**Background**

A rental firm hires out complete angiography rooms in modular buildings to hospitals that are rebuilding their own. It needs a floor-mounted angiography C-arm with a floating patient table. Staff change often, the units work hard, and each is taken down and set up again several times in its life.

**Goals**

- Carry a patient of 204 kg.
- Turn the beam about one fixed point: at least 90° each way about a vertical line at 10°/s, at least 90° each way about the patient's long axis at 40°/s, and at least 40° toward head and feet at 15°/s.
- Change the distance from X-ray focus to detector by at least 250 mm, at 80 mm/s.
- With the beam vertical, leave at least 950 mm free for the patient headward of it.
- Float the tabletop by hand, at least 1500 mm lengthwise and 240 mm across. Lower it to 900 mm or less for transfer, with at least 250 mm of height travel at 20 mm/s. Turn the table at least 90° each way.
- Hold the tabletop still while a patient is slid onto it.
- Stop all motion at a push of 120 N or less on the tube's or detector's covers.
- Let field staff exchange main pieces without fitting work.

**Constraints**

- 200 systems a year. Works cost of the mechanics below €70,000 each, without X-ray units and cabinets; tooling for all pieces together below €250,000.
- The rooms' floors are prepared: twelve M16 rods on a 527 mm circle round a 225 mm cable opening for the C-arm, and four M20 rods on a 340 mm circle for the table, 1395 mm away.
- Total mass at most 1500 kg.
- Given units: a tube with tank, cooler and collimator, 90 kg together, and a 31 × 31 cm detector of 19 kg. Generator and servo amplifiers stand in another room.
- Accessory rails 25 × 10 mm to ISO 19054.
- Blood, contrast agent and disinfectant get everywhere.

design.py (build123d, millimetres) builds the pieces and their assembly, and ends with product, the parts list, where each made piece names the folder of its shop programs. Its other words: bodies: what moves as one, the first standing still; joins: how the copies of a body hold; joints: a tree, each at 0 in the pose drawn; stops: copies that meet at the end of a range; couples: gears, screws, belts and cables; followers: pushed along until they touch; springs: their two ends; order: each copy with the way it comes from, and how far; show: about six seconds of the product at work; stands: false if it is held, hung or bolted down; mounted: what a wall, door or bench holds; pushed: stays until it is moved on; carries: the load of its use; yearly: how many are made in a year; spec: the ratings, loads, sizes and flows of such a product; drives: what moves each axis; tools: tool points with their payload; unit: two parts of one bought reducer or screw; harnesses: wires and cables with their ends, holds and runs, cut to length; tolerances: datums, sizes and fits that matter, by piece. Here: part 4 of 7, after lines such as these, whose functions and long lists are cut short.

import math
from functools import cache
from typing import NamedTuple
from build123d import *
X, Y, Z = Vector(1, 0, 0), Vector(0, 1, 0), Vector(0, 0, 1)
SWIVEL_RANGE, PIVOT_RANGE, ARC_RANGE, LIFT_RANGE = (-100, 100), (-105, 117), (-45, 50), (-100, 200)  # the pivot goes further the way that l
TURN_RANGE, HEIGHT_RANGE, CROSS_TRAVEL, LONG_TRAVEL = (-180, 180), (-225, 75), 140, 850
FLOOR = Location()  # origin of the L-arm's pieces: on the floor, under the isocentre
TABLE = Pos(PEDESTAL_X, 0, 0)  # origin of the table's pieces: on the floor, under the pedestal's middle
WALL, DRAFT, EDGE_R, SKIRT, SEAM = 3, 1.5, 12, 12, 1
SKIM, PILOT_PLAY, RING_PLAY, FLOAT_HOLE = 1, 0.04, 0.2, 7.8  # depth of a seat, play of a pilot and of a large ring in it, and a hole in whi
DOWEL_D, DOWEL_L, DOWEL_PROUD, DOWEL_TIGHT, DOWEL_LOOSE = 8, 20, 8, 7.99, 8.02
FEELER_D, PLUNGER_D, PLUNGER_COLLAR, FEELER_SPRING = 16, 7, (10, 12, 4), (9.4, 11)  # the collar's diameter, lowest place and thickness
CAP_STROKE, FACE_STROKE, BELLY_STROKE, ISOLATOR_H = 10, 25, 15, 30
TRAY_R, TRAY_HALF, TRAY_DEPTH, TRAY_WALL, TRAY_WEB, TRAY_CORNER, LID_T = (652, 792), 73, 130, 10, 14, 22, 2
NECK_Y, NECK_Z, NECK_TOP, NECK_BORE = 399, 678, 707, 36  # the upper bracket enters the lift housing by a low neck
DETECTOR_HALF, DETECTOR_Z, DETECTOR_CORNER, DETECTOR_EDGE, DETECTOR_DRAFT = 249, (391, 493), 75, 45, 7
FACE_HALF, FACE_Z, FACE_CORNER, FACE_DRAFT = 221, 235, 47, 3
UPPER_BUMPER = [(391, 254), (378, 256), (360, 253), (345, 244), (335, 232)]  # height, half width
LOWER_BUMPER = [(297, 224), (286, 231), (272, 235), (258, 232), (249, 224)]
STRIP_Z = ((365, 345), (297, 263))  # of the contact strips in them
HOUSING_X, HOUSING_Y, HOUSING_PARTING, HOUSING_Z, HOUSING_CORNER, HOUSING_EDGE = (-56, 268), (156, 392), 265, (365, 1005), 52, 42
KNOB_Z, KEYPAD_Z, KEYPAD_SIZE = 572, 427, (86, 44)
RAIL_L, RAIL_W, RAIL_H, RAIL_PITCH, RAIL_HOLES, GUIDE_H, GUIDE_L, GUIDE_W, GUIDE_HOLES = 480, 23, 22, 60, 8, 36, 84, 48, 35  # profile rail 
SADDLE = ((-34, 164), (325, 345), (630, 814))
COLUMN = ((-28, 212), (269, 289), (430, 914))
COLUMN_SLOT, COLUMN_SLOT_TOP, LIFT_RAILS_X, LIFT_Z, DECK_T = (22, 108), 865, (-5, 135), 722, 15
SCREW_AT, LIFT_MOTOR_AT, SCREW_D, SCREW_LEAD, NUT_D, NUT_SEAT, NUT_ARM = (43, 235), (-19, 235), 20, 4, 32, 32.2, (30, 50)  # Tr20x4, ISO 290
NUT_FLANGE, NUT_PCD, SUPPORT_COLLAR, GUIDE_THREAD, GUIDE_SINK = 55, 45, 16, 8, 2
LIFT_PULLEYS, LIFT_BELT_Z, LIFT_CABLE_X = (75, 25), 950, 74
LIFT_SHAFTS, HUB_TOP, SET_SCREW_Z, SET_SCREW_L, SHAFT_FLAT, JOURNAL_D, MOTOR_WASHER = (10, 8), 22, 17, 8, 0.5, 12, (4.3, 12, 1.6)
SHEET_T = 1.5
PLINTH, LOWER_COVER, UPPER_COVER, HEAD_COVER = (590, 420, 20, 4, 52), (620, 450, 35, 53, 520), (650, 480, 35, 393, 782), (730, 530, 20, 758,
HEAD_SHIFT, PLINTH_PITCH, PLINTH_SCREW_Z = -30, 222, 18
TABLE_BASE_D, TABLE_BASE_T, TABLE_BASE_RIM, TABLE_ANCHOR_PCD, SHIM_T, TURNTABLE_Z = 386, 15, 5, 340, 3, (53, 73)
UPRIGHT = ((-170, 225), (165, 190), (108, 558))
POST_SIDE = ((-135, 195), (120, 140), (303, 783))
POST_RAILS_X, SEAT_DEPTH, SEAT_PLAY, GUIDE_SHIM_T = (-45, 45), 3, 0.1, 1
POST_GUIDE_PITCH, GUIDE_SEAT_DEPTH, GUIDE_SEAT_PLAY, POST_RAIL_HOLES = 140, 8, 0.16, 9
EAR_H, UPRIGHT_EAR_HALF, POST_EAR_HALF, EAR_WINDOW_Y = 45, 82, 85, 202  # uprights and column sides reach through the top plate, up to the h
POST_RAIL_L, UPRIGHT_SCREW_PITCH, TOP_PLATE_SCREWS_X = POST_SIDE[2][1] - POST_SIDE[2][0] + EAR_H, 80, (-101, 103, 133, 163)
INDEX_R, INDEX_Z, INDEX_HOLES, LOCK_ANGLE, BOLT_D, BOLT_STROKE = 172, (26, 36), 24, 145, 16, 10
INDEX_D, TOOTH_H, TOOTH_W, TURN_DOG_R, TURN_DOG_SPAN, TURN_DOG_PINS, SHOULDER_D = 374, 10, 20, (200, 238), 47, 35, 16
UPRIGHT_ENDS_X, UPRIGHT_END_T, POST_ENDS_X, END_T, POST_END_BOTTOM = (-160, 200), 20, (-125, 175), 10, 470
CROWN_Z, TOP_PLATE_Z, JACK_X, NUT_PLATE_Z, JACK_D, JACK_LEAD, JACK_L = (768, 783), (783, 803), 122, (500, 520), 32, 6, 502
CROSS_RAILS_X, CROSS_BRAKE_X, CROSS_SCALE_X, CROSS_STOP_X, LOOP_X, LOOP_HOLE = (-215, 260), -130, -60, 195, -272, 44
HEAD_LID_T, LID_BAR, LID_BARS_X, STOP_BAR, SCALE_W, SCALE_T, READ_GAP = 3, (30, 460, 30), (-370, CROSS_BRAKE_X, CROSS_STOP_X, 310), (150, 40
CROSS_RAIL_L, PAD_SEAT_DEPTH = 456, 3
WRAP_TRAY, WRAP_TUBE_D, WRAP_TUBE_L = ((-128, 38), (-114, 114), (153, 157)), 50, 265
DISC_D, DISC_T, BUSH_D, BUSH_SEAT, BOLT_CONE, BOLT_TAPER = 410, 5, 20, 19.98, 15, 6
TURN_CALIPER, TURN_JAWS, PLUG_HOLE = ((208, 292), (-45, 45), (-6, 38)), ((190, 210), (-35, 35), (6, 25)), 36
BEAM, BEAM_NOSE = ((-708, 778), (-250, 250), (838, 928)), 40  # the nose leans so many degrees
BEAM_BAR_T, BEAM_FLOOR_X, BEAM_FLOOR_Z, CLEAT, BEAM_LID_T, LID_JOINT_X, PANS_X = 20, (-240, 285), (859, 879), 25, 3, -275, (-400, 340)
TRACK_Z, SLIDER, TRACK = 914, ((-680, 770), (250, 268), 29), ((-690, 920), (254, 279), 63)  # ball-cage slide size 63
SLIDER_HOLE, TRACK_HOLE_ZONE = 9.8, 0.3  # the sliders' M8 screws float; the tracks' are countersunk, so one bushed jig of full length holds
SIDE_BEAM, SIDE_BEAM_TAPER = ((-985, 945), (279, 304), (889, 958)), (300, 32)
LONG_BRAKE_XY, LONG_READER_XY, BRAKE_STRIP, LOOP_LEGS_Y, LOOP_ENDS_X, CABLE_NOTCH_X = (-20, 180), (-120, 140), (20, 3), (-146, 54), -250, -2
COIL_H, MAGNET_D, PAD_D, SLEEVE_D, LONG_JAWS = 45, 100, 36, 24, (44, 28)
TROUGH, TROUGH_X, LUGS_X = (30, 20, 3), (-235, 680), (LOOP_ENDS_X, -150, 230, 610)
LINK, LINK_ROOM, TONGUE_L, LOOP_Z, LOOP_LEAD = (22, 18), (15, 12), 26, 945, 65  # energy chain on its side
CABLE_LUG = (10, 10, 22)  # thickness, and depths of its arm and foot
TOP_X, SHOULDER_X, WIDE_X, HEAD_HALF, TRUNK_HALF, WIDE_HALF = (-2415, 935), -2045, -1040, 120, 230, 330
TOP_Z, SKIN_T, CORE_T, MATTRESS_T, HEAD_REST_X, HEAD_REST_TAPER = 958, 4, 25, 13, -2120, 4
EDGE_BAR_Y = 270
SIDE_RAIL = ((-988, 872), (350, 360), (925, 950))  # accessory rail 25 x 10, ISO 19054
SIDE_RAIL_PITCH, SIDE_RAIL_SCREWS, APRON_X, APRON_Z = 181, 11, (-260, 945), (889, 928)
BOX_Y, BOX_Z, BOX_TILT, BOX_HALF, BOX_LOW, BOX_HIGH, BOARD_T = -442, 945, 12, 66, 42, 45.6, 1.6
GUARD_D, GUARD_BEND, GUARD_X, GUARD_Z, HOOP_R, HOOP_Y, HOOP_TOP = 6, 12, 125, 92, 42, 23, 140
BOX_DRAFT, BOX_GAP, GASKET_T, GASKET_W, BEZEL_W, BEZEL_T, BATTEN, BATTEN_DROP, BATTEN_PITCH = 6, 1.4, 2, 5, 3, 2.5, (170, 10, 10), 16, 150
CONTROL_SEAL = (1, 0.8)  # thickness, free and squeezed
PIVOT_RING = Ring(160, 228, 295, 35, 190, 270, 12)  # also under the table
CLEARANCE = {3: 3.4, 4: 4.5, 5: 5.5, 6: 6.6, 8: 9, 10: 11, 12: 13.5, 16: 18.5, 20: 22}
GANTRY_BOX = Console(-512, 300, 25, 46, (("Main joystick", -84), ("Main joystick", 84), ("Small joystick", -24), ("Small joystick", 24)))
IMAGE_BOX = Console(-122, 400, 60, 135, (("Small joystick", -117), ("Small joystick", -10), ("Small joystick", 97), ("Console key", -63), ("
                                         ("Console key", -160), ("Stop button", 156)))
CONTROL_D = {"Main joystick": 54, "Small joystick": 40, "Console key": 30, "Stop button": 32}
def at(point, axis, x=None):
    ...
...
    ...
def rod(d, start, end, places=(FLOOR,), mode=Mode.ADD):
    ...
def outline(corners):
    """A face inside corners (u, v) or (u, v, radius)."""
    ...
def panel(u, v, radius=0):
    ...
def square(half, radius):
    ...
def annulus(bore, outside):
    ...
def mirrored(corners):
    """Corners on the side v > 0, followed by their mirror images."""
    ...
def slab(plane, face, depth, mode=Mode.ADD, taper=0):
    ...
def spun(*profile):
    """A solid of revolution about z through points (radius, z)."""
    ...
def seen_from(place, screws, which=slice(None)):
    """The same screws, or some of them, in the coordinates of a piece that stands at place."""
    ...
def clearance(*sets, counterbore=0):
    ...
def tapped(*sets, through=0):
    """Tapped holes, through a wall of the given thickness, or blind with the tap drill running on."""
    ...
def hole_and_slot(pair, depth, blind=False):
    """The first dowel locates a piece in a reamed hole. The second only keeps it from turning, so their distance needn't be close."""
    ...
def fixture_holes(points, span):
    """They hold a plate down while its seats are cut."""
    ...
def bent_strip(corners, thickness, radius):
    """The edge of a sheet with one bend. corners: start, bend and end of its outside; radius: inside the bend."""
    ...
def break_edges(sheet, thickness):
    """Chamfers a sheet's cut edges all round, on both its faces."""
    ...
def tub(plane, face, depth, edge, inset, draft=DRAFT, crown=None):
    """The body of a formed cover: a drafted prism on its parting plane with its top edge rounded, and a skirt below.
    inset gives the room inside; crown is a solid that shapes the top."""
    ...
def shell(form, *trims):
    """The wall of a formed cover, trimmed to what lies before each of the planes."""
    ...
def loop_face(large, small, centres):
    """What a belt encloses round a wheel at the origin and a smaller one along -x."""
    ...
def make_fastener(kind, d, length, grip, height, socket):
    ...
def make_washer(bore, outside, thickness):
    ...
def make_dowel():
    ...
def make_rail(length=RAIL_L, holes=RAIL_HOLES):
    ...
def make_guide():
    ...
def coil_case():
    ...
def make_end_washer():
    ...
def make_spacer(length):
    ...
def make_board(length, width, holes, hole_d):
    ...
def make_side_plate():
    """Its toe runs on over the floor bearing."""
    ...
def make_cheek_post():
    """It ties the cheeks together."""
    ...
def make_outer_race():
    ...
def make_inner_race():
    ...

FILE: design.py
# Lift and detector

def make_saddle():
    x, y, z = SADDLE
    with BuildPart() as part:
        slab(across(y[1]), panel(x, z, 6), size(y))
        rod(NECK_BORE, 0, size(y), [at((LIFT_CABLE_X, y[0], NECK_Z), Y)], CUT)
        hole_and_slot(SADDLE_DOWELS.places, size(y))
        clearance(SADDLE_SCREWS, NUT_ARM_SCREWS)
        clearance(LIFT_GUIDE_SCREWS, counterbore=GUIDE_SINK)
    return part.part


def nut_arm_plan():
    half, reach = NUT_ARM[0] / 2, SADDLE[1][0] - SCREW_AT[1]
    return outline([(v, u, *r) for u, v, *r in mirrored([(-28, 28, 12), (21, 28, 12), (34, half, 12), (reach, half)])])


def make_nut_arm():
    with BuildPart() as part:
        slab(Plane.XY, nut_arm_plan(), -NUT_ARM[1])
        rod(NUT_SEAT, -NUT_ARM[1], 0, mode=CUT)
        tapped(seen_from(NUT_AT, NUT_ARM_SCREWS), seen_from(NUT_AT, LIFT_NUT_SCREWS))
    return part.part


def make_lift_column():
    x, y, z = COLUMN
    with BuildPart() as part:
        slab(across(y[1]), panel(x, z), size(y))
        slab(across(y[1]), panel(COLUMN_SLOT, (z[0] - 20, COLUMN_SLOT_TOP), 10), size(y), CUT)
        tapped(LIFT_RAIL_SCREWS, FRONT_HOUSING_POSTS, BACK_HOUSING_POSTS, LIFT_SWITCHES, through=size(y))
        tapped(DECK_SCREWS, SHELF_SCREWS)
    return part.part


def make_lift_shelf():
    with BuildPart() as part:
        slab(Plane.XY.offset(COLUMN[2][1]), panel((-44, 130), (SCREW_AT[1] - 32, SADDLE[1][1] - 5), 10), DECK_T)
        rod(36.3, -DECK_T, 0, [SUPPORT_AT], CUT)
        rod(32.2, 0, DECK_T, [LIFT_MOTOR_PLACE], CUT)  # the motor shifts 1 mm each way to tension the belt
        rod(6.2, -LIFT_MOTOR_SCREWS.grip, 0, LIFT_MOTOR_SCREWS.places, CUT)
        clearance(SHELF_SCREWS)
        tapped(SUPPORT_SCREWS, through=DECK_T)
    return part.part


CONNECTOR_BLOCK = ((-70, 70), (-80, -40), (DECK_Z, COLUMN[2][0] + 36))
DETECTOR_SOCKETS = {name: at((x, CONNECTOR_BLOCK[1][1], COLUMN[2][0] + 20), Y) for name, x in (("supply", -48), ("fibre", -15), ("flow", 18), ("return", 48))}


def make_detector_plate():
    (x0, x1), back = HOUSING_X, HOUSING_Y[1] - 8
    with BuildPart() as part:
        plan = [(-206, -180, 30), (206, -180, 30), (206, 175, 10), (x1 - 10, 175, 35), (x1 - 10, back, 40), (x0 + 10, back, 40), (x0 + 10, 148, 10), (-206, 148, 15)]
        slab(Plane.XY.offset(DECK_Z), outline(plan), DECK_T)
        slab(Plane.XY.offset(DECK_Z), panel((-78, 78), (-88, -32), 8), DECK_T, CUT)
        clearance(DECK_SCREWS, DETECTOR_SCREWS)
        tapped(SHELL_POSTS, FACE_POSTS, DETECTOR_UNIT_SCREWS, DECK_MOUNT, DECK_EARTH, through=DECK_T)
    return part.part


SUPPORT_SPAN, JOURNAL_TOP = (-DECK_T - 1, SUPPORT_SCREWS.grip + 1), LIFT_BELT_Z - SHELF_Z - 2


def pulley_seat(shaft, z):
    """A shaft's end, with the flat for the set screw of a pulley whose belt runs at z."""
    rod(shaft - 0.02, 0, z + HUB_TOP)
    block((-shaft, shaft), (-shaft, SHAFT_FLAT - shaft / 2), (z + SET_SCREW_Z - 5, z + HUB_TOP), CUT)


def make_lead_screw():
    """Its lead angle of 4 degrees locks it, so the detector stays up without belt or brake. A lock nut draws the support bearing against its shoulder."""
    with BuildPart() as part:
        rod(SCREW_D, LIFT_Z - LIFT_RANGE[1] - 30 - SHELF_Z, SUPPORT_SPAN[0])
        rod(JOURNAL_D, SUPPORT_SPAN[0], JOURNAL_TOP)
        pulley_seat(LIFT_SHAFTS[0], LIFT_BELT_Z - SHELF_Z)
    return part.part


def make_lift_nut():
    """The flanged bronze nut, and the safety nut that runs unloaded under it."""
    with BuildPart() as part:
        rod(NUT_FLANGE, 0, LIFT_NUT_SCREWS.grip)
        rod(NUT_D - 4, -NUT_ARM[1], 0)
        for span in ((-32, 0), (-NUT_ARM[1], -35)):
            rod(NUT_D, *span)
        rod(SCREW_D + 0.06, -NUT_ARM[1], LIFT_NUT_SCREWS.grip, mode=CUT)
        clearance(seen_from(NUT_AT, LIFT_NUT_SCREWS))
    return part.part


def make_support_bearing():
    with BuildPart() as part:
        rod(36, -DECK_T, 0)
        slab(Plane.XY, square(22, 5), SUPPORT_SCREWS.grip)
        rod(SUPPORT_COLLAR + 0.06, -DECK_T, SUPPORT_SCREWS.grip, mode=CUT)
        rod(20.06, -8.03, 4.03, mode=CUT)
        clearance(seen_from(SUPPORT_AT, SUPPORT_SCREWS))
    return part.part


def make_support_inner_ring():
    with BuildPart() as part:
        rod(SUPPORT_COLLAR, *SUPPORT_SPAN)
        rod(20, -8, 4)
        rod(JOURNAL_D + 0.01, *SUPPORT_SPAN, mode=CUT)
    return part.part


LIFT_MOTOR_L = 150


def make_lift_stator():
    with BuildPart() as part:
        slab(Plane.XY, square(21, 3), 22 - LIFT_MOTOR_L)
        rod(38, -LIFT_MOTOR_L, -100)  # encoder cap behind the brake
        rod(17, -LIFT_MOTOR_L - 10, -100)
        rod(30, 0, 2.5)
        rod(23, -80.05, -14.95, mode=CUT)
        rod(8.06, -135, 3, mode=CUT)
        tapped(seen_from(LIFT_MOTOR_PLACE, LIFT_MOTOR_SCREWS))
    return part.part


def make_lift_rotor():
    with BuildPart() as part:
        rod(LIFT_SHAFTS[1], -134, 0)
        rod(22, -80, -15)
        pulley_seat(LIFT_SHAFTS[1], LIFT_BELT_Z - COLUMN[2][1])
    return part.part


def make_lift_pulley(d, shaft):
    """Drawn without its teeth"""
    r, bore, hub = d / 2, shaft / 2, shaft / 2 + SET_SCREW_L - SHAFT_FLAT
    with BuildPart() as part:
        add(spun((bore, -2), (r + 3, -2), (r + 3, -0.5), (r, -0.5), (r, 10.5), (r + 3, 10.5), (r + 3, 12), (hub, 12), (hub, HUB_TOP), (bore, HUB_TOP)))
        rod(PULLEY_SET_SCREWS.d, -hub, 1, [SET_SCREW_AT[shaft]], CUT)
    return part.part


def make_lift_belt():
    (large, small), centres = LIFT_PULLEYS, SCREW_AT[0] - LIFT_MOTOR_AT[0]
    with BuildPart() as part:
        with BuildSketch():
            add(loop_face(large / 2 + 2.2, small / 2 + 2.2, centres))
            add(loop_face(large / 2, small / 2, centres), mode=CUT)
        extrude(amount=10)
    return part.part


def make_flat_detector():
    with BuildPart() as part:
        slab(Plane.XY.offset(PANEL_Z), square(PANEL_HALF, 15), PANEL_T)
        slab(Plane.XY.offset(PANEL_Z), square(135, 15), DECK_Z - PANEL_Z)  # electronics and cold plate
        block(*CONNECTOR_BLOCK)
        tapped(DETECTOR_SCREWS, GRID_SCREWS)
    return part.part


def make_scatter_grid():
    with BuildPart() as part:
        slab(Plane.XY.offset(PANEL_Z - GRID_T), square(GRID_HALF, 5), GRID_T)
        clearance(GRID_SCREWS)
    return part.part


@cache
def face_form(inset):
    return tub(-Plane.XY.offset(DETECTOR_Z[0]), square(FACE_HALF, FACE_CORNER), DETECTOR_Z[0] - FACE_Z, 12, inset, FACE_DRAFT)


def make_detector_face():
    """It floats on four sprung switches with both bumpers: a push from the patient's side opens those, one from the side a strip in a bumper."""
    with BuildPart() as part:
        shell(face_form, -Plane.XY.offset(DECK_Z - FACE_STROKE - 5))
        rod(CLEARANCE[10], -1, 2 * WALL, STRIP_LEADS_AT, CUT)
        clearance(FACE_SCREWS)
    return part.part


def face_half(z):
    return FACE_HALF - (DETECTOR_Z[0] - z) * math.tan(math.radians(FACE_DRAFT))


def girdle_body(rows):
    """A body round the detector through rows (height, half width), its corners concentric with those of the face cover."""
    with BuildPart() as part:
        for (z0, w0), (z1, w1) in zip(rows, rows[1:]):
            (z, wide), (end, narrow) = sorted(((z0, w0), (z1, w1)), key=lambda row: -row[1])
            plane = Plane.XY.offset(z) if end > z else -Plane.XY.offset(z)
            slab(plane, square(wide, FACE_CORNER + wide - FACE_HALF), abs(end - z), taper=math.degrees(math.atan((wide - narrow) / abs(end - z))))
    return part.part


UPPER_STRIP, LOWER_STRIP = ([(z, face_half(z) + 4) for z in span] for span in STRIP_Z)
STRIP_LEADS_AT = [at((0, face_half(middle(span)), middle(span)), -Y) for span in STRIP_Z]
SHELL_RECESS = [(DETECTOR_Z[0], DETECTOR_HALF + 2), (STRIP_Z[0][0], DETECTOR_HALF + 1)]  # the upper bumper passes the shell's rim when the face gives way


def make_bumper(rows, *rebates):
    with BuildPart() as part:
        add(girdle_body(rows))
        add(girdle_body([(z, face_half(z) + 0.1) for z in (rows[0][0], rows[-1][0])]), mode=CUT)
        for rebate in rebates:
            add(girdle_body(rebate), mode=CUT)
    return part.part


def make_upper_bumper():
    return make_bumper(UPPER_BUMPER, SHELL_RECESS, UPPER_STRIP)


def make_lower_bumper():
    return make_bumper(LOWER_BUMPER, LOWER_STRIP)


@cache
def detector_form(inset):
    return tub(Plane.XY.offset(DETECTOR_Z[0]), square(DETECTOR_HALF, DETECTOR_CORNER), size(DETECTOR_Z), DETECTOR_EDGE, inset, DETECTOR_DRAFT)


def housing_window():
    return panel((HOUSING_X[0] - SEAM, HOUSING_X[1] + SEAM), (HOUSING_Y[0] - SEAM, DETECTOR_HALF + 70), HOUSING_EDGE + SEAM)


def make_detector_shell():
    with BuildPart() as part:
        shell(detector_form, Plane.XY.offset(DETECTOR_Z[0]))
        slab(Plane.XY.offset(DETECTOR_Z[0]), housing_window(), size(DETECTOR_Z) + 1, CUT)
        rod(CLEARANCE[12], -2 * WALL, 1, KEYPADS_AT, CUT)
        clearance(SHELL_SCREWS)
    return part.part


def make_keypad():
    with BuildPart() as part:
        with BuildSketch():
            SlotOverall(*KEYPAD_SIZE)
        extrude(amount=2)
        rod(30, 2, 4, [Pos(s * 20, 0) for s in (-1, 1)])
    return part.part


@cache
def housing_form(inset, way=-1):
    """The lift housing's front (-1) or back (1) half."""
    z = (HOUSING_Z[0] - HOUSING_CORNER - 5, HOUSING_Z[1])
    plane = Plane(origin=(0, HOUSING_PARTING, 0), x_dir=X, z_dir=Y * way)
    return tub(plane, panel(HOUSING_X, [-way * v for v in z], HOUSING_CORNER), abs(HOUSING_Y[way > 0] - HOUSING_PARTING), HOUSING_EDGE, inset)


def deck_window():
    """Where the detector plate and the cables leave the housing, under the detector shell."""
    return panel((HOUSING_X[0] + 7, 212), (HOUSING_Z[0] - 20, DETECTOR_Z[1] - 23), 11)


def bracket_slot():
    return panel((-6, TRAY_DEPTH + 8), (HOUSING_Z[0] - 30, NECK_TOP - LIFT_RANGE[0] + 5), 11)


def make_front_housing():
    with BuildPart() as part:
        shell(housing_form, across(HOUSING_PARTING - SEAM / 2), Plane.XY.offset(DETECTOR_Z[0] + FACE_STROKE + SEAM))
        slab(across(HOUSING_PARTING), deck_window(), size(HOUSING_Y), CUT)
        clearance(FRONT_HOUSING_SCREWS)
    return part.part


def make_back_housing():
    with BuildPart() as part:
        shell(lambda inset: housing_form(inset, 1), -across(HOUSING_PARTING), Plane.XY.offset(HOUSING_Z[0]))
        slab(across(HOUSING_PARTING), bracket_slot(), -size(HOUSING_Y), CUT)
        clearance(BACK_HOUSING_SCREWS, KNOB_SCREW)
    return part.part


KNOB = [(7, 0), (8, 8), (19, 32), (19, 36), (17, 38)]  # radius, height


def make_knob():
    with BuildPart() as part:
        add(spun((0, 0), *KNOB, (0, KNOB[-1][1])))
        tapped(seen_from(KNOB_AT, KNOB_SCREW))
    return part.part


# Table

def cover_plan(cover, inset=0, shift=0):
    length, width, corner = cover[:3]
    return panel((shift + inset - length / 2, shift + length / 2 - inset), (inset - width / 2, width / 2 - inset), corner - inset)


def make_table_base():
    with BuildPart() as part:
        rod(TABLE_BASE_D, -TABLE_BASE_T, TABLE_BASE_RIM)
        rod(PIVOT_RING.outside + RING_PLAY, 0, TABLE_BASE_RIM, mode=CUT)
        rod(PIVOT_RING.race + 6, -TABLE_BASE_T, 0, mode=CUT)
        clearance(seen_from(TABLE_RING_AT, TABLE_RODS))
        tapped(seen_from(TABLE_RING_AT, TABLE_RING_SCREWS), seen_from(TABLE_RING_AT, INDEX_SCREWS), through=TABLE_BASE_T + TABLE_BASE_RIM)
    return part.part

def make_index_ring():
    """The turn lock's bolt drops into one of its bushes at every 15 degrees."""
    with BuildPart() as part:
        rod(INDEX_D, *INDEX_Z)
        block((0, INDEX_D / 2 + TOOTH_H), (-TOOTH_W / 2, TOOTH_W / 2), INDEX_Z)  # it meets the turn dog
        rod(PIVOT_RING.outside + 1, *INDEX_Z, mode=CUT)
        rod(BUSH_SEAT, *INDEX_Z, INDEX_PLACES, CUT)
        clearance(seen_from(TABLE_RING_AT, INDEX_SCREWS))
    return part.part


def bolt_cone(depth):
    """The radius of the bolt's tip and of its bushes, that far under the index ring's top."""
    return BOLT_CONE / 2 - depth * math.tan(math.radians(BOLT_TAPER))


@cache
def make_index_bush():
    low, high = INDEX_Z
    with BuildPart() as part:
        add(spun((bolt_cone(high - low), low), (BUSH_D / 2 - 0.5, low), (BUSH_D / 2, low + 0.5), (BUSH_D / 2, high), (bolt_cone(0), high)))
    return part.part


def make_index_spacer():
    return make_spacer(DISC_Z[0] - TABLE_BASE_RIM)


def make_brake_disc():
    """It is centred on the bearing and clamped between the index ring's spacers; both faces of its rim are the turn brake's unbroken track."""
    with BuildPart() as part:
        with BuildSketch(Plane.XY.offset(DISC_Z[0])):
            add(annulus(PIVOT_RING.outside + 1, DISC_D))
            with PolarLocations(TABLE_ANCHOR_PCD / 2 - 15, 4, 30):
                SlotCenterToCenter(30, 37, mode=CUT)  # room for the anchor nuts
        extrude(amount=DISC_T)
        break_edges(part, DISC_T)
        rod(CLEARANCE[INDEX_SCREWS.d], -INDEX_SCREWS.grip, 0, seen_from(TABLE_RING_AT, INDEX_SCREWS).places, CUT)
    return part.part


def make_turn_brake():
    """A caliper that hangs under the turntable."""
    with BuildPart() as part:
        slab(Plane.XY.offset(TURN_CALIPER[2][0]), panel(*TURN_CALIPER[:2], 6), size(TURN_CALIPER[2]))
        block(*TURN_JAWS)
        rod(DISC_D + 4, *DISC_Z, mode=CUT)
        tapped(seen_from(TABLE_RING_AT, TURN_BRAKE_SCREWS))
    return part.part


def make_turn_dog():
    """It hangs under the turntable and gives way by the width of nose and tooth, so that the table stops at half a turn each way."""
    inner, outer = TURN_DOG_R
    with BuildPart() as part:
        with BuildSketch():
            add(annulus(2 * inner, 2 * outer))
            add(outline([(0, 0), polar(2 * outer, -TURN_DOG_SPAN), polar(2 * outer, TURN_DOG_SPAN)]), mode=Mode.INTERSECT)
            add(panel((INDEX_D / 2 + SEAM, inner + 5), (-TOOTH_W / 2, TOOTH_W / 2)))
            for s in (-1, 1):
                ends = [polar(middle(TURN_DOG_R), s * TURN_DOG_PINS + k * TURN_DOG_SWING) for k in (-1, 0, 1)]
                SlotArc(Edge.make_three_point_arc(*ends), SHOULDER_D + 0.3, mode=CUT)
        extrude(amount=-size(INDEX_Z))
    return part.part


def make_strip(length, width, thickness):
    with BuildPart() as part:
        Box(length, width, thickness, align=STANDING)
    return part.part


ARMATURE_D, ARMATURE_Z = 26, (12, 24)


def make_turn_lock():
    """Its sleeve guides the bolt in the turntable. The armature has travel to spare, so that the spring seats the bolt's cone without play."""
    with BuildPart() as part:
        add(coil_case())
        rod(SLEEVE_D, -size(TURNTABLE_Z), 0)
        rod(BOLT_D + 0.04, -size(TURNTABLE_Z), ARMATURE_Z[0], mode=CUT)
        rod(ARMATURE_D + 0.06, ARMATURE_Z[0] - 1, ARMATURE_Z[1] + BOLT_STROKE, mode=CUT)
    return part.part


def make_lock_bolt():
    tip, ring = -size(TURNTABLE_Z) - BOLT_STROKE, TABLE_BASE_T + INDEX_Z[1] - TURNTABLE_Z[1]
    with BuildPart() as part:
        add(spun((0, tip), (bolt_cone(ring - tip), tip, 1), (bolt_cone(-2), ring + 2), (0, ring + 2)))
        rod(BOLT_D, ring + 2, ARMATURE_Z[0])
        rod(ARMATURE_D, *ARMATURE_Z)
    return part.part


def make_guide_shim():
    """It lies between an upright and the pedestal's end, and is picked from a set of thicknesses, in steps of 0.05 mm, to take up the weldment's tolerance."""
    with BuildPart() as part:
        Box(size(UPRIGHT[2]), UPRIGHT_END_T, GUIDE_SHIM_T, align=STANDING)
        clearance(UPRIGHT_HOLES)
    return part.part


RING_SHIM_D = PIVOT_RING.race - 6


def make_ring_shim(stock=0):
    with BuildPart() as part:
        rod(RING_SHIM_D, -stock, SHIM_T + SKIM + stock)
        rod(PIVOT_RING.bore, -1, 2 * SHIM_T, mode=CUT)
        rod(CLEARANCE[12], -1, 2 * SHIM_T, circle_of(FLOOR, PIVOT_RING.inner_pcd, PIVOT_RING.holes), CUT)
    return part.part


def make_turntable():
    with BuildPart() as part:
        slab(Plane.XY.offset(TURNTABLE_Z[0]), cover_plan(LOWER_COVER, SHEET_T), size(TURNTABLE_Z))
        rod(PIVOT_RING.bore - 10, 0, TURNTABLE_Z[1], [TABLE_RING_AT], CUT)
        rod(RING_SHIM_D + 2, 0, TURNTABLE_Z[0] + SKIM - TABLE_BASE_T, [TABLE_RING_AT], CUT)
        rod(PLUG_HOLE, 0, SHORT_REACH, [TURN_BRAKE_SOCKET], CUT)
        rod(SLEEVE_D + 0.1, -SHORT_REACH, 0, [LOCK_AT], CUT)
        clearance(TURNTABLE_SCREWS, TURN_BRAKE_SCREWS, PLINTH_BAR_SCREWS)
        tapped(TABLE_DRIVE_SCREWS, WRAP_POSTS, LOCK_SCREWS, TURNTABLE_MOUNT, TURN_DOG_SCREWS, TURN_READER, through=size(TURNTABLE_Z))
        tapped(LOWER_COVER_SCREWS)
    return part.part


def make_plinth_bar():
    with BuildPart() as part:
        slab(across(SHEET_T - PLINTH[1] / 2), panel((-PLINTH_PITCH - 25, PLINTH_PITCH + 25), (PLINTH[3] + 3, TURNTABLE_Z[0])), -END_T)
        slab(across(SHEET_T - PLINTH[1] / 2), panel((-112, 112), beyond([TABLE_BASE_T + z for z in DISC_Z], 3), 3), -END_T, CUT)  # way of the brake disc
        tapped(seen_from(FLOOR, PLINTH_SCREWS, slice(3)), through=END_T)
        tapped(seen_from(FLOOR, PLINTH_BAR_SCREWS, slice(2)))
    return part.part


def guide_seats(stock=0):
    half, top = (GUIDE_W + GUIDE_SEAT_PLAY) / 2 - stock, UPRIGHT[2][1] + EAR_H
    return [panel((x - half, x + half), (top - GUIDE_L - POST_GUIDE_PITCH - 12, top + 12), 11) for x in POST_RAILS_X]


def rail_seats(stock=0):
    half, bottom = (RAIL_W + SEAT_PLAY) / 2 - stock, POST_SIDE[2][0]
    return [panel((x - half, x + half), beyond((bottom, bottom + POST_RAIL_L), 12), 11) for x in POST_RAILS_X]


def ear(half, foot):
    return [(half, foot), (half, foot + EAR_H, 5), (-half, foot + EAR_H, 5), (-half, foot)]


FIXTURE_HOLES = [(x, z) for x in (-115, 100) for z in (405, 535)]  # they hold uprights and column sides on the mill


@cache
def make_near_upright():
    """The pedestal's side. It is screwed on, so that no weld warps its seats. With the patient at full reach each guide
    bears sideways on a milled shoulder: 5.75 kNm / (4 x 140 mm) = 10.3 kN, or 15 MPa. It is pushed against that shoulder as its screws are tightened.
    The strips that bear on the shims are milled in one clamping with the guides' seats, which lie 7 mm deeper, within 0.01 mm either way; so a spare takes the old shims."""
    x, y, z = UPRIGHT
    with BuildPart() as part:
        slab(across(-y[0]), outline([(x[0], z[0]), (x[1], z[0]), (x[1], z[1]), *ear(UPRIGHT_EAR_HALF, z[1]), (x[0], z[1])]), size(y))
        slab(across(-y[0]), panel((x[0] + 80, x[1] - 80), (z[0] + 40, z[0] + 185), 40), size(y), CUT)  # hand hole
        for seat in guide_seats():
            slab(across(-y[0]), seat, GUIDE_SEAT_DEPTH, CUT)
        for end in UPRIGHT_ENDS_X:
            slab(across(-y[0]), panel(beyond((end, end + UPRIGHT_END_T), 12), beyond(z, 1)), SKIM, CUT)
        rod(CLEARANCE[6], *y, [at((u, 0, v), -Y) for u, v in FIXTURE_HOLES], CUT)
        clearance(seen_from(FLOOR, POST_GUIDE_SCREWS, slice(16)), seen_from(FLOOR, UPRIGHT_SCREWS, slice(12)))
        tapped(HEIGHT_SWITCH, through=size(y))
    return part.part


def make_far_upright():
    with BuildPart() as part:
        add(make_near_upright().mirror(Plane.XZ))
    return part.part


def make_pedestal_end():
    """The plate at the foot end; that at the head end is the same piece."""
    half, (bottom, top), plane = PEDESTAL_HALF, (TURNTABLE_Z[1], UPRIGHT[2][1]), Plane.YZ.offset(UPRIGHT_ENDS_X[1])
    with BuildPart() as part:
        slab(plane, panel((-half, half), (bottom, top - 10)), UPRIGHT_END_T)
        slab(plane, panel((-UPRIGHT[1][1], UPRIGHT[1][1]), (bottom, UPRIGHT[2][0])), UPRIGHT_END_T)  # feet, on which the uprights stand
        slab(plane, panel((-125, 125), (bottom - 40, bottom + 160), 30), UPRIGHT_END_T, CUT)  # way for cables
        slab(plane, panel((-115, 115), (top - 95, top + 40), 30), UPRIGHT_END_T, CUT)
        tapped(TABLE_BOARD_POSTS, PEDESTAL_EARTH, seen_from(FLOOR, PEDESTAL_MOUNTS, slice(1, 2)), seen_from(Pos(-size(UPRIGHT_ENDS_X), 0), PEDESTAL_MOUNTS, slice(1)), UPRIGHT_SCREWS)
    return part.part


def make_wrap_tray():
    """It bridges the jack's motor, and carries the tube and the tie of the cables that come from the floor."""
    with BuildPart() as part:
        slab(Plane.XY.offset(WRAP_TRAY[2][0]), panel(*WRAP_TRAY[:2], 10), size(WRAP_TRAY[2]))
        rod(LOOP_HOLE, -size(WRAP_TRAY[2]), 0, [WRAP_HOLE_AT], CUT)
        clearance(WRAP_SCREWS)
        tapped(WRAP_MOUNT, through=size(WRAP_TRAY[2]))
    return part.part


def make_wrap_tube():
    """The cables rise loose in it on the table's axis, clear of the column, and come down again in a bow."""
    with BuildPart() as part:
        slab(Plane.XY, annulus(LOOP_HOLE, WRAP_TUBE_D), WRAP_TUBE_L)
    return part.part


@cache
def make_near_column_side():
    """The column is welded as an open box, from which nothing stands out over the rails' seats when they are milled."""
    x, y, z = POST_SIDE
    with BuildPart() as part:
        corners = [(-75, z[0]), (75, z[0]), (x[1], POST_END_BOTTOM - 10), (x[1], z[1]), *ear(POST_EAR_HALF, z[1]), (x[0], z[1]), (x[0], POST_END_BOTTOM - 110)]
        slab(across(-y[0]), outline(corners), size(y))
        for seat in rail_seats():
            slab(across(SEAT_DEPTH - y[1]), seat, SEAT_DEPTH, CUT)
        rod(CLEARANCE[6], *y, [at((u, 0, v), -Y) for u, v in FIXTURE_HOLES], CUT)
        tapped(seen_from(FLOOR, POST_RAIL_SCREWS, slice(2 * POST_RAIL_HOLES)), HEIGHT_CAMS, through=size(y))
        tapped(TOP_PLATE_SCREWS)
    return part.part


def make_far_column_side():
    with BuildPart() as part:
        add(make_near_column_side().mirror(Plane.XZ))
    return part.part


def make_column_end():
    with BuildPart() as part:
        slab(Plane.YZ, panel((-POST_SIDE[1][0], POST_SIDE[1][0]), (POST_END_BOTTOM, POST_SIDE[2][1])), END_T)
    return part.part


def make_nut_plate():
    with BuildPart() as part:
        slab(Plane.XY, panel((-60, POST_ENDS_X[1] - JACK_X), (-POST_SIDE[1][0], POST_SIDE[1][0])), size(NUT_PLATE_Z))
        rod(JACK_D + 6, 0, size(NUT_PLATE_Z), mode=CUT)
        clearance(seen_from(JACK_NUT_AT, JACK_NUT_SCREWS))
    return part.part


def make_jack_nut():
    """The flanged bronze nut, and the safety nut that runs unloaded under it."""
    with BuildPart() as part:
        add(spun((JACK_D / 2 + 0.03, 0), (42, 0), (42, -18), (25, -18), (25, -55), (21, -55), (21, -59), (25, -59), (25, -85), (JACK_D / 2 + 0.03, -85)))
        tapped(seen_from(JACK_NUT_AT, JACK_NUT_SCREWS), through=18)
    return part.part


def make_crown_frame():
    """The frame under the top plate that the upper cover hangs on."""
    with BuildPart() as part:
        with BuildSketch(Plane.XY.offset(CROWN_Z[0])):
            add(cover_plan(UPPER_COVER, SHEET_T))
            add(cover_plan(UPPER_COVER, 25), mode=CUT)
        extrude(amount=size(CROWN_Z))
        tapped(UPPER_COVER_SCREWS)
    return part.part


TOP_PLATE_FIXTURE, BEAM_FLOOR_FIXTURE = ([(x, s * y) for x in (-160, 210) for s in (-1, 1)] for y in (200, 170))


def pad_seats():
    width, length, _ = GUIDE_PAD
    return [panel((x - width / 2 - 4, x + width / 2 + 4), (-length / 2 - 4, length / 2 + 4), 6) for x in CROSS_RAILS_X]


def make_top_plate():
    """With crown frame and lid bars it is a weldment of its own, located by the column's ears and screwed on."""
    with BuildPart() as part:
        slab(Plane.XY.offset(TOP_PLATE_Z[0]), cover_plan(HEAD_COVER, SHEET_T, HEAD_SHIFT), size(TOP_PLATE_Z))
        rod(LOOP_HOLE, *TOP_PLATE_Z, [Pos(LOOP_X, 0)], CUT)
        rod(110, *TOP_PLATE_Z, [Pos(JACK_X, 0)], CUT)  # way for the screw's end and the driver
        for s in (-1, 1):
            block(beyond((-POST_EAR_HALF, POST_EAR_HALF), SEAM / 2), (s * (POST_SIDE[1][0] - SEAM / 2), s * EAR_WINDOW_Y), TOP_PLATE_Z, CUT)
        clearance(TOP_PLATE_SCREWS)
        for seat in pad_seats():
            slab(Plane.XY.offset(TOP_PLATE_Z[1]), seat, -PAD_SEAT_DEPTH, CUT)
        fixture_holes(TOP_PLATE_FIXTURE, TOP_PLATE_Z)
        rod(FLOAT_HOLE, -CROSS_GUIDE_SCREWS.grip, 0, CROSS_GUIDE_SCREWS.places, CUT)
        tapped(COLUMN_EARTH, through=size(TOP_PLATE_Z))
        tapped(HEAD_COVER_SCREWS)
    return part.part


GUIDE_PADS_AT = [Pos(x, 0, TOP_PLATE_Z[1] - PAD_SEAT_DEPTH) for x in CROSS_RAILS_X]


def make_guide_pad():
    """The two are ground together. The guides on them are screwed tight last, from below, when the carriage's rails have aligned them."""
    with BuildPart() as part:
        Box(*GUIDE_PAD, align=STANDING)
        rod(FLOAT_HOLE, -CROSS_GUIDE_SCREWS.grip, 0, seen_from(GUIDE_PADS_AT[0], CROSS_GUIDE_SCREWS).places, CUT)
    return part.part


def make_lid_bar():
    """Four carry the head's lid; one of them backs it under the cross brake, and one holds the stop bar."""
    with BuildPart() as part:
        Box(*LID_BAR, align=STANDING)
        tapped(*(seen_from(Pos(CROSS_STOP_X, 0, TOP_PLATE_Z[1]), s) for s in (HEAD_LID_SCREWS, CROSS_STOP_SCREWS)))
    return part.part


def make_head_lid():
    """All its openings lie where the carriage never uncovers them; its edge is sealed to the head cover with silicone."""
    plane = Plane.XY.offset(HEAD_LID_Z)
    with BuildPart() as part:
        slab(plane, cover_plan(HEAD_COVER, SHEET_T + 0.3, HEAD_SHIFT), -HEAD_LID_T)
        for window in pad_seats():
            slab(plane, window, -HEAD_LID_T, CUT)
        rod(LOOP_HOLE, -HEAD_LID_T, 0, [LOOP_HOLE_AT], CUT)
        clearance(HEAD_LID_SCREWS, CROSS_STOP_SCREWS)
        tapped(HEAD_MOUNT, through=HEAD_LID_T)
    return part.part


def make_stop_bar():
    with BuildPart() as part:
        Box(*STOP_BAR, align=STANDING)
        clearance(STOP_BAR_HOLES)
    return part.part


def make_end_stop():
    with BuildPart() as part:
        block((0, STOP), (STOP_BARS_AT[1].position.Y - STOP_BAR[1] / 2, SIDE_BEAM[1][0]), (TOP_Z - STOP, TOP_Z))
    return part.part


def make_cover_half(cover, screws):
    """The near half of one tier of the pedestal; the far half is the same piece turned round."""
    with BuildPart() as part:
        with BuildSketch(Plane.XY.offset(cover[3])):
            add(cover_plan(cover))
            add(cover_plan(cover, SHEET_T), mode=CUT)
        extrude(amount=cover[4] - cover[3])
        split(bisect_by=across(-SEAM / 2), keep=Keep.TOP)
        break_edges(part, SHEET_T)
        clearance(screws)
    return part.part


def make_plinth():
    return make_cover_half(PLINTH, seen_from(FLOOR, PLINTH_SCREWS, slice(3)))


def make_lower_cover():
    return make_cover_half(LOWER_COVER, seen_from(FLOOR, LOWER_COVER_SCREWS, slice(4)))


def make_upper_cover():
    return make_cover_half(UPPER_COVER, seen_from(FLOOR, UPPER_COVER_SCREWS, slice(4)))


def make_head_cover():
    return make_cover_half(HEAD_COVER, seen_from(Pos(HEAD_SHIFT, 0), HEAD_COVER_SCREWS, slice(4)))


def cross_rail_seats():
    half = (RAIL_W + SEAT_PLAY) / 2
    return [panel((x - half, x + half), (-BEAM_INSIDE - 8, BEAM_INSIDE + 8), 6) for x in CROSS_RAILS_X]


def make_carriage_floor():
    """The carriage is screwed together from this plate and bright bars, so that no weld warps its tracks."""
    plane, thickness = Plane.XY.offset(BEAM_FLOOR_Z[0]), size(BEAM_FLOOR_Z)
    with BuildPart() as part:
        slab(plane, panel(BEAM_FLOOR_X, (SEAM - BEAM_INSIDE, BEAM_INSIDE - SEAM)), thickness)
        for seat in cross_rail_seats():
            slab(plane, seat, SKIM, CUT)
        fixture_holes(BEAM_FLOOR_FIXTURE, BEAM_FLOOR_Z)
        rod(PAD_D + 1, -thickness, 0, [CROSS_BRAKE_AT], CUT)
        tapped(CROSS_BRAKE_SCREWS, LONG_BRAKE_SCREWS, CROSS_RAIL_SCREWS, CLEAT_FLOOR_SCREWS, CROSS_READER, FLOOR_MOUNT, through=thickness)
    return part.part


def make_cleat():
    home = Pos(middle(BEAM_FLOOR_X), 0)
    with BuildPart() as part:
        block((-size(BEAM_FLOOR_X) / 2, size(BEAM_FLOOR_X) / 2), (-BEAM_INSIDE, CLEAT - BEAM_INSIDE), (BEAM_FLOOR_Z[1], BEAM_FLOOR_Z[1] + CLEAT))
        clearance(seen_from(home, CLEAT_FLOOR_SCREWS), seen_from(home, CLEAT_SIDE_SCREWS))
    return part.part


def beam_nose(z, out=0):
    """The point at height z on the carriage's leaning end, or that far outside it."""
    return BEAM[0][0] - (z - middle(BEAM[2])) * math.tan(math.radians(BEAM_NOSE)) - out / math.cos(math.radians(BEAM_NOSE)), z


def make_carriage_side(side):
    (_, end), _, (low, high) = BEAM
    with BuildPart() as part:
        slab(across(side * BEAM_INSIDE), outline([beam_nose(low), (end, low), (end, high), beam_nose(high)]), -side * BEAM_BAR_T)
        break_edges(part, BEAM_BAR_T)
        rod(SLIDER_HOLE, -BEAM_BAR_T, 0, SLIDER_SCREWS.places, CUT)
        tapped(CLEAT_SIDE_SCREWS, PAN_SCREWS, FRONT_LID_SCREWS, BACK_LID_SCREWS, LONG_STOP_SCREWS, BEAM_MOUNT, BEAM_EARTH)
    return part.part


def make_near_carriage_side():
    return make_carriage_side(-1)


def make_far_carriage_side():
    return make_carriage_side(1)


PAN_Z, PAN_OUT = BEAM[2][0] - SHEET_T, 2 * SHEET_T
NOSE_PAN = [(PANS_X[0], PAN_Z), beam_nose(PAN_Z, PAN_OUT), beam_nose(BEAM[2][1] - SHEET_T, PAN_OUT)]
TAIL_PAN = [(PANS_X[1], PAN_Z), (BEAM[0][1] + PAN_OUT, PAN_Z), (BEAM[0][1] + PAN_OUT, BEAM[2][1])]


def make_pan(corners):
    """It closes one end of the carriage, and its bottom as far as the table's head."""
    with BuildPart() as part:
        slab(across(BEAM[1][1]), bent_strip(corners, SHEET_T, SHEET_T), size(BEAM[1]))
        break_edges(part, SHEET_T)
        clearance(PAN_SCREWS)
    return part.part


def make_nose_pan():
    return make_pan(NOSE_PAN)


def make_tail_pan():
    return make_pan(TAIL_PAN)


def make_front_lid():
    """The tabletop never uncovers its cable notch."""
    with BuildPart() as part:
        with BuildSketch(Plane.XY.offset(BEAM[2][1])):
            add(panel((NOSE_PAN[-1][0], LID_JOINT_X - SEAM / 2), BEAM[1]))
            with Locations((LID_JOINT_X, LOOP_LEGS_Y[1])):
                SlotCenterToCenter(140, 40, mode=CUT)
        extrude(amount=BEAM_LID_T)
        break_edges(part, BEAM_LID_T)
        clearance(FRONT_LID_SCREWS)
    return part.part


def make_back_lid():
    with BuildPart() as part:
        slab(Plane.XY.offset(BEAM[2][1]), panel((LID_JOINT_X, TAIL_PAN[-1][0]), BEAM[1]), BEAM_LID_T)
        slab(Plane(LONG_BRAKE_AT), panel(*((-v / 2 - 2, v / 2 + 2) for v in LONG_JAWS), 2), size(BEAM[2]), CUT)
        break_edges(part, BEAM_LID_T)
        clearance(BACK_LID_SCREWS, LONG_STOP_SCREWS)
        tapped(LONG_READER, LID_MOUNT, TROUGH_SCREWS, through=BEAM_LID_T)
    return part.part


def slider_section(play=0):
    """The balls of its two cages are drawn as two ridges"""
    (back, front), half = SLIDER[1], SLIDER[2] / 2 + play
    return outline(mirrored([(back, half), (front - 12, half), (front - 6, half + 3.5), (front + play, half)]))


def make_slider():
    with BuildPart() as part:
        slab(Plane.YZ.offset(SLIDER[0][0]), slider_section(), size(SLIDER[0]))
        tapped(SLIDER_HOLES, through=size(SLIDER[1]))
    return part.part


def make_track():
    x, y, height = TRACK
    with BuildPart() as part:
        with BuildSketch(Plane.YZ.offset(x[0])):
            add(panel(y, (-height / 2, height / 2), 3))
            add(slider_section(0.04), mode=CUT)
        extrude(amount=size(x))
        tapped(TRACK_HOLES, through=y[1] - SLIDER[1][1])
    return part.part


def make_side_beam(side):
    """Only the tabletop ties the two together; its screws float in their holes, so each beam follows its own slide."""
    (head, foot), y, (low, high), (run, rise) = *SIDE_BEAM, SIDE_BEAM_TAPER
    with BuildPart() as part:
        slab(across(side * y[0]), outline([(head, low + rise, 5), (head + run, low), (foot, low), (foot, high), (head, high)]), -side * size(y))
        if side < 0:
            slab(across(-y[0]), panel((CABLE_NOTCH_X - 15, CABLE_NOTCH_X + 15), (high - 12, high + 10), 5), size(y), CUT)
        break_edges(part, size(y))
        clearance(TRACK_SCREWS)
        tapped(RAIL_SCREWS, through=size(y))
        tapped(APRON_SCREWS, TOP_SCREWS, FRAME_EARTH)
    return part.part


def make_near_side_beam():
    return make_side_beam(-1)


def make_far_side_beam():
    return make_side_beam(1)


def make_cable_lug():
    """Four reach over the near slide: one holds the cables behind the energy chain, three carry its trough"""
    root, tip = -SIDE_BEAM[1][0], FRAME_MOUNT.places[0].position.Y
    t, arm, foot = CABLE_LUG
    corners = [(root, 0), (root, -arm), (tip - foot, -arm, 3), (tip - foot, -foot), (tip, -foot), (tip, 0)]
    with BuildPart() as part:
        slab(Plane((-t / 2, 0, TOP_Z), Y, X), outline(corners), t)
        tapped(seen_from(Pos(LOOP_ENDS_X, 0), FRAME_MOUNT))
    return part.part


def make_angle(length, width, height, wall):
    with BuildPart() as part:
        slab(Plane.YZ.offset(-length / 2), outline([(0, 0), (width, 0), (width, wall), (wall, wall), (wall, height), (0, height)]), length)
    return part.part


def make_brake_strip():
    leg, wall = BRAKE_STRIP
    return make_angle(2 * LONG_TRAVEL + LONG_JAWS[0] + 6, leg, leg, wall)


def make_frame_trough():
    """It goes with the top, and carries the energy chain's moving leg out beyond the carriage's nose"""
    with BuildPart() as part:
        add(make_angle(size(TROUGH_X), *TROUGH))
        tapped(seen_from(TROUGHS_AT[0], CHAIN_END_SCREWS), through=TROUGH[2])
    return part.part

def make_lid_trough():
    """The chain's fixed leg unrolls into it"""
    with BuildPart() as part:
        add(make_angle(size(TROUGH_X), *TROUGH))
        tapped(seen_from(TROUGHS_AT[1], CHAIN_END_SCREWS), through=TROUGH[2])
        clearance(seen_from(TROUGHS_AT[1], TROUGH_SCREWS))
    return part.part


def make_energy_chain():
    """It lies on its side in both troughs, and rolls round its bend as the top floats. This is one half, from the tongue of its end link,
    which is screwed to a trough's wall, to the middle of the bend. Its links are drawn as one"""
    bend, radius = LOOP_ENDS_X + LOOP_LEAD + LONG_TRAVEL / 2 - TROUGH_X[0], size(LOOP_LEGS_Y) / 2
    with BuildPart() as part:
        block((0, TONGUE_L), (-LINK[1] / 2, LINK[1] / 2), (0, CHAIN_END_HOLES.grip))
        with BuildSketch(Plane((bend, 0, LINK[0] / 2), Z, X)) as link:
            Rectangle(*LINK)
            Rectangle(*LINK_ROOM, mode=CUT)
        extrude(amount=TONGUE_L - bend)
        revolve(link.sketch, Axis((bend, 0, LINK[0] / 2 + radius), -Y), 90)
        clearance(CHAIN_END_HOLES)
    return part.part


def make_apron():
    with BuildPart() as part:
        slab(across(-SIDE_BEAM[1][1]), panel(APRON_X, APRON_Z, 3), SHEET_T)
        break_edges(part, SHEET_T)
        clearance(seen_from(FLOOR, APRON_SCREWS, slice(3)))
    return part.part


def top_plan():
    return outline(mirrored([(TOP_X[0], HEAD_HALF, HEAD_HALF - 10), (SHOULDER_X - 25, HEAD_HALF, 50), (SHOULDER_X, TRUNK_HALF, 40), (WIDE_X - 10, TRUNK_HALF, 30),
                             (WIDE_X, WIDE_HALF, 25), (TOP_X[1], WIDE_HALF, 20)]))


def under_core(drop=0):
    """The core's underside from the side, from head to foot: it rises under the head rest."""
    z, (head, foot) = TOP_Z + SKIN_T - drop, beyond(TOP_X, 5)
    return [(head, z + (HEAD_REST_X - head) * math.tan(math.radians(HEAD_REST_TAPER))), (HEAD_REST_X, z), (foot, z)]


def core_layer(x, y):
    """What lies of the tabletop's middle layer within these spans."""
    with BuildPart() as part:
        slab(Plane.XY.offset(TOP_Z + SKIN_T), top_plan(), CORE_T)
        block(x, y, (TOP_Z, TOP_Z + TOP_T), Mode.INTERSECT)
    return part.part


def top_holes():
    rod(FLOAT_HOLE, -TOP_T, 0, TOP_SCREWS.places, CUT)


def make_lower_skin():
    with BuildPart() as part:
        slab(Plane.XY.offset(TOP_Z), top_plan(), TOP_T)
        slab(across(WIDE_HALF + 5), outline(under_core() + under_core(SKIN_T)[::-1]), 2 * WIDE_HALF + 10, Mode.INTERSECT)
        top_holes()
    return part.part


def make_top_core():
    """One plain sheet of rigid foam, so that every ray meets the same."""
    return core_layer((HEAD_REST_X, TOP_X[1]), (-EDGE_BAR_Y, EDGE_BAR_Y))


HEAD_CORE = ((TOP_X[0], HEAD_REST_X), (-HEAD_HALF, HEAD_HALF))


def make_head_core():
    with BuildPart() as part:
        add(core_layer(*HEAD_CORE))
        split(bisect_by=Plane(Pos(HEAD_REST_X, 0, TOP_Z + SKIN_T) * Rot(0, HEAD_REST_TAPER, 0)), keep=Keep.TOP)
    return part.part


def make_edge_bar():
    """It takes the screws, outside the imaged length."""
    with BuildPart() as part:
        add(core_layer(TOP_X, (-WIDE_HALF, -EDGE_BAR_Y)))
        top_holes()
        tapped(STRAP_STUDS)
    return part.part


def make_upper_skin():
    with BuildPart() as part:
        slab(Plane.XY.offset(TOP_Z + TOP_T), top_plan(), -SKIN_T)
        top_holes()
    return part.part


def make_mattress():
    with BuildPart() as part:
        slab(Plane.XY.offset(TOP_Z + TOP_T), top_plan(), MATTRESS_T)
    return part.part


def make_side_rail():
    x, y, z = SIDE_RAIL
    with BuildPart() as part:
        slab(Plane.YZ.offset(-size(x) / 2), panel((-size(y) / 2, size(y) / 2), (-size(z) / 2, size(z) / 2), 1), size(x))
        clearance(seen_from(Pos(middle(x), -middle(y), middle(z)), RAIL_SCREWS, slice(SIDE_RAIL_SCREWS)))
    return part.part


def make_rail_clamp():
    """It hooks over the side rail, a screw draws it tight from below, and its foot carries a control box."""
    (back, front), (low, high) = (-y for y in SIDE_RAIL[1]), SIDE_RAIL[2]
    under = lambda y, drop=0: tuple((Pos(0, BOX_Y, BOX_Z) * Rot(BOX_TILT, 0, 0) * Pos(0, y, -BOX_LOW - drop)).position)[1:]
    heel = under(BOX_HALF - 1)
    corners = [(back, high - 8), (back + 8, high - 8), (back + 8, high + 8), (heel[0], high + 8), heel, under(-48), under(-48, 21), under(48, 21), (heel[0], low - 20),
               (back + 4, low - 20), (back + 4, low - 10), (front - 0.2, low - 10), (front - 0.2, high), (back, high)]
    with BuildPart() as part:
        slab(Plane.YZ.offset(-CLAMP_W / 2), outline(corners), CLAMP_W)
        tapped(seen_from(Pos(RAIL_CLAMPS_X[0], 0), LOWER_BOX_POSTS, slice(2)))
        tapped(seen_from(Pos(RAIL_CLAMPS_X[0], 0), CLAMP_SET_SCREWS, slice(1)), through=10)
    return part.part


def box_corners(box, way=1, inset=0):
    half, front = box.length / 2 - inset, -way * (BOX_HALF - inset)
    return [(-half, front, box.front_corner - inset), (half, front, box.front_corner - inset), (half, -front, 25 - inset), (-half, -front, 25 - inset)]


@cache
def box_form(inset, box, way):
    """The upper shell (1) or the tray (-1) of a control box."""
    return tub(Plane(origin=(0, 0, 0), x_dir=X, z_dir=Z * way), outline(box_corners(box, way)), BOX_HIGH if way > 0 else BOX_LOW, 14 if way > 0 else 18, inset, BOX_DRAFT)


def make_box_tray(box):
    with BuildPart() as part:
        shell(lambda inset: box_form(inset, box, -1), -Plane.XY.offset(-BOX_GAP))
        clearance(seen_from(BOXES_AT[box], LOWER_BOX_POSTS), seen_from(BOXES_AT[box], BATTEN_SCREWS))
    return part.part


GUARD_FEET = [(s * x, y) for s in (-1, 1) for x, y in ((GUARD_X, -25),)] + [(x + s * HOOP_R, HOOP_Y) for _, x in GANTRY_BOX.controls[:2] for s in (-1, 1)]
GUARD_SEATS = [at((*p, z), Z * s) for z, s in ((BOX_HIGH, 1), (BOX_HIGH - WALL, -1)) for p in GUARD_FEET]
CABLE_NOTCH_H = 14


def cable_notch():
    return panel((-8, 8), (BOX_HALF - 20, BOX_HALF + 15), 6)


def make_box_shell(box):
    with BuildPart() as part:
        shell(lambda inset: box_form(inset, box, 1), Plane.XY)
        for name, x in box.controls:
            rod(CONTROL_D[name] + SEAM, 0, BOX_HIGH, [Pos(x, 0)], CUT)
        if box is GANTRY_BOX:
            rod(CLEARANCE[GUARD_D], 0, BOX_HIGH, [Pos(*p) for p in GUARD_FEET], CUT)
        slab(Plane.XY, cable_notch(), CABLE_NOTCH_H, CUT)
        clearance(seen_from(BOXES_AT[box], BOX_SCREWS))
    return part.part


def make_gantry_box_tray():
    return make_box_tray(GANTRY_BOX)


def make_gantry_box_shell():
    return make_box_shell(GANTRY_BOX)


def make_image_box_tray():
    return make_box_tray(IMAGE_BOX)


def make_image_box_shell():
    return make_box_shell(IMAGE_BOX)


def make_box_gasket(box):
    with BuildPart() as part:
        with BuildSketch(Plane.XY.offset(-BOX_GAP)):
            add(outline(box_corners(box)))
            add(outline(box_corners(box, inset=GASKET_W)), mode=CUT)
        extrude(amount=GASKET_T)
    return part.part


def make_gantry_box_gasket():
    return make_box_gasket(GANTRY_BOX)


def make_image_box_gasket():
    return make_box_gasket(IMAGE_BOX)


def make_box_grommet():
    with BuildPart() as part:
        block((-8, 8), (BOX_HALF - 6, BOX_HALF + 1), (GASKET_T - BOX_GAP, CABLE_NOTCH_H))
        rod(6.5, -10, 10, [at((0, BOX_HALF, 6), Y)], CUT)
    return part.part


def make_batten():
    """It stiffens the tray's front, where the operator leans."""
    with BuildPart() as part:
        Box(*BATTEN, align=(Align.CENTER, Align.CENTER, Align.MAX))
        tapped(BATTEN_HOLES, through=BATTEN[2])
    return part.part


def box_board_size(box):
    return box.length - 50, 2 * BOX_POST_Y + 18


def make_gantry_box_board():
    return make_board(*box_board_size(GANTRY_BOX), BOX_HOLES[GANTRY_BOX], 5.3)


def make_image_box_board():
    return make_board(*box_board_size(IMAGE_BOX), BOX_HOLES[IMAGE_BOX], 5.3)


CONTROL_DECK = BOX_HIGH - BOX_BOARD_Z - BOARD_T


def make_control(name):
    """The bezel nut on its threaded neck clamps the shell against the seal on its shoulder, so that the shell, not the board, takes
    a push or blow. All that stands above the neck passes through the nut."""
    neck, deck, shoulder = CONTROL_D[name] / 2, CONTROL_DECK, CONTROL_DECK - WALL - CONTROL_SEAL[1]
    r, rim = neck - 1, deck + BEZEL_T + 0.5
    top = {"Main joystick": ((r, deck + 5, 2), (8, deck + 18), (7, deck + 50), (r, deck + 60, 6), (r - 2, deck + 82, 12), (0, deck + 85)),
           "Small joystick": ((r, deck + 7, 4), (5, deck + 16), (5, deck + 30), (7, deck + 50, 4), (0, deck + 50)),
           "Console key": ((r, deck + 7, 3), (0, deck + 7)),
           "Stop button": ((r, deck + 4), (r - 4, deck + 12), (r, deck + 14), (r, deck + 26, 7), (0, deck + 27))}[name]
    with BuildPart() as part:
        add(spun((0, 0), (11, 0), (11, shoulder - 10), (neck + BEZEL_W, shoulder - 4), (neck + BEZEL_W, shoulder), (neck, shoulder), (neck, rim), (r, rim), *top))
    return part.part


GUARD_FOOT_Z = BOX_HIGH - WALL - 8


def guard_line():
    (_, y), front = GUARD_FEET[0], -BOX_HALF
    half = [(GUARD_X, y, GUARD_FOOT_Z), (GUARD_X, y, GUARD_Z), (GUARD_X, front, GUARD_Z), (70, front, GUARD_Z), (42, front, BOX_HIGH + 4)]
    return [*((-x, y, z) for x, y, z in half), *reversed(half)]


def make_guard():
    with BuildPart() as part:
        with BuildLine() as path:
            FilletPolyline(*guard_line(), radius=GUARD_BEND)
        with BuildSketch(Plane(origin=guard_line()[0])):
            Circle(GUARD_D / 2)
        sweep(path=path.line)
    return part.part


def make_hoop():
    with BuildPart() as part:
        spring = HOOP_TOP - HOOP_R
        rod(GUARD_D, GUARD_FOOT_Z, spring, [Pos(s * HOOP_R, 0) for s in (-1, 1)])
        revolve(Face(Wire.make_circle(GUARD_D / 2, Plane(origin=(-HOOP_R, 0, spring)))), Axis((0, 0, spring), Y), 180)
    return part.part


def fitted(screws, piece=None):
    piece = piece or make_fastener(screws.kind, screws.d, screws.length, screws.grip, screws.height, screws.socket)
    return [screws.frame * place * piece for place in screws.places]


def shared(name):
    return [copy for screws in SHARED[name] for copy in fitted(screws)]


def pinned(pins):
    return [pins.frame * place * Pos(0, 0, DOWEL_PROUD - DOWEL_L) * make_dowel() for place in pins.places]


def sprung(switches):
    case, spring, _ = feeler_lengths(switches.stroke)
    return [switches.frame * place * Pos(0, 0, case) * make_washer(*FEELER_SPRING, spring) for place in switches.places]


def hub_place(drive):
    return drive.place * Pos(0, 0, -drive.reach)


def controls(name):
    piece = make_control(name)
    return [TABLE * place * Pos(x, 0, BOX_BOARD_Z + BOARD_T) * piece for box, place in BOXES_AT.items() for kind, x in box.controls if kind == name]


def neck_rings(name, z=BOX_HIGH, thickness=BEZEL_T):
    piece = make_washer(CONTROL_D[name], CONTROL_D[name] + 2 * BEZEL_W, thickness)
    return [TABLE * place * Pos(x, 0, z) * piece for box, place in BOXES_AT.items() for kind, x in box.controls if kind == name]


def neck_seals(name):
    return neck_rings(name, BOX_HIGH - WALL - CONTROL_SEAL[1], CONTROL_SEAL[0])


if __name__ == "__main__":
    rail, guide, washer, cross_rail = make_rail(), make_guide(), make_end_washer(), make_rail(CROSS_RAIL_L)
    side_plate, post, outer_race, inner_race = make_side_plate(), make_cheek_post(), make_outer_race(), make_inner_race()
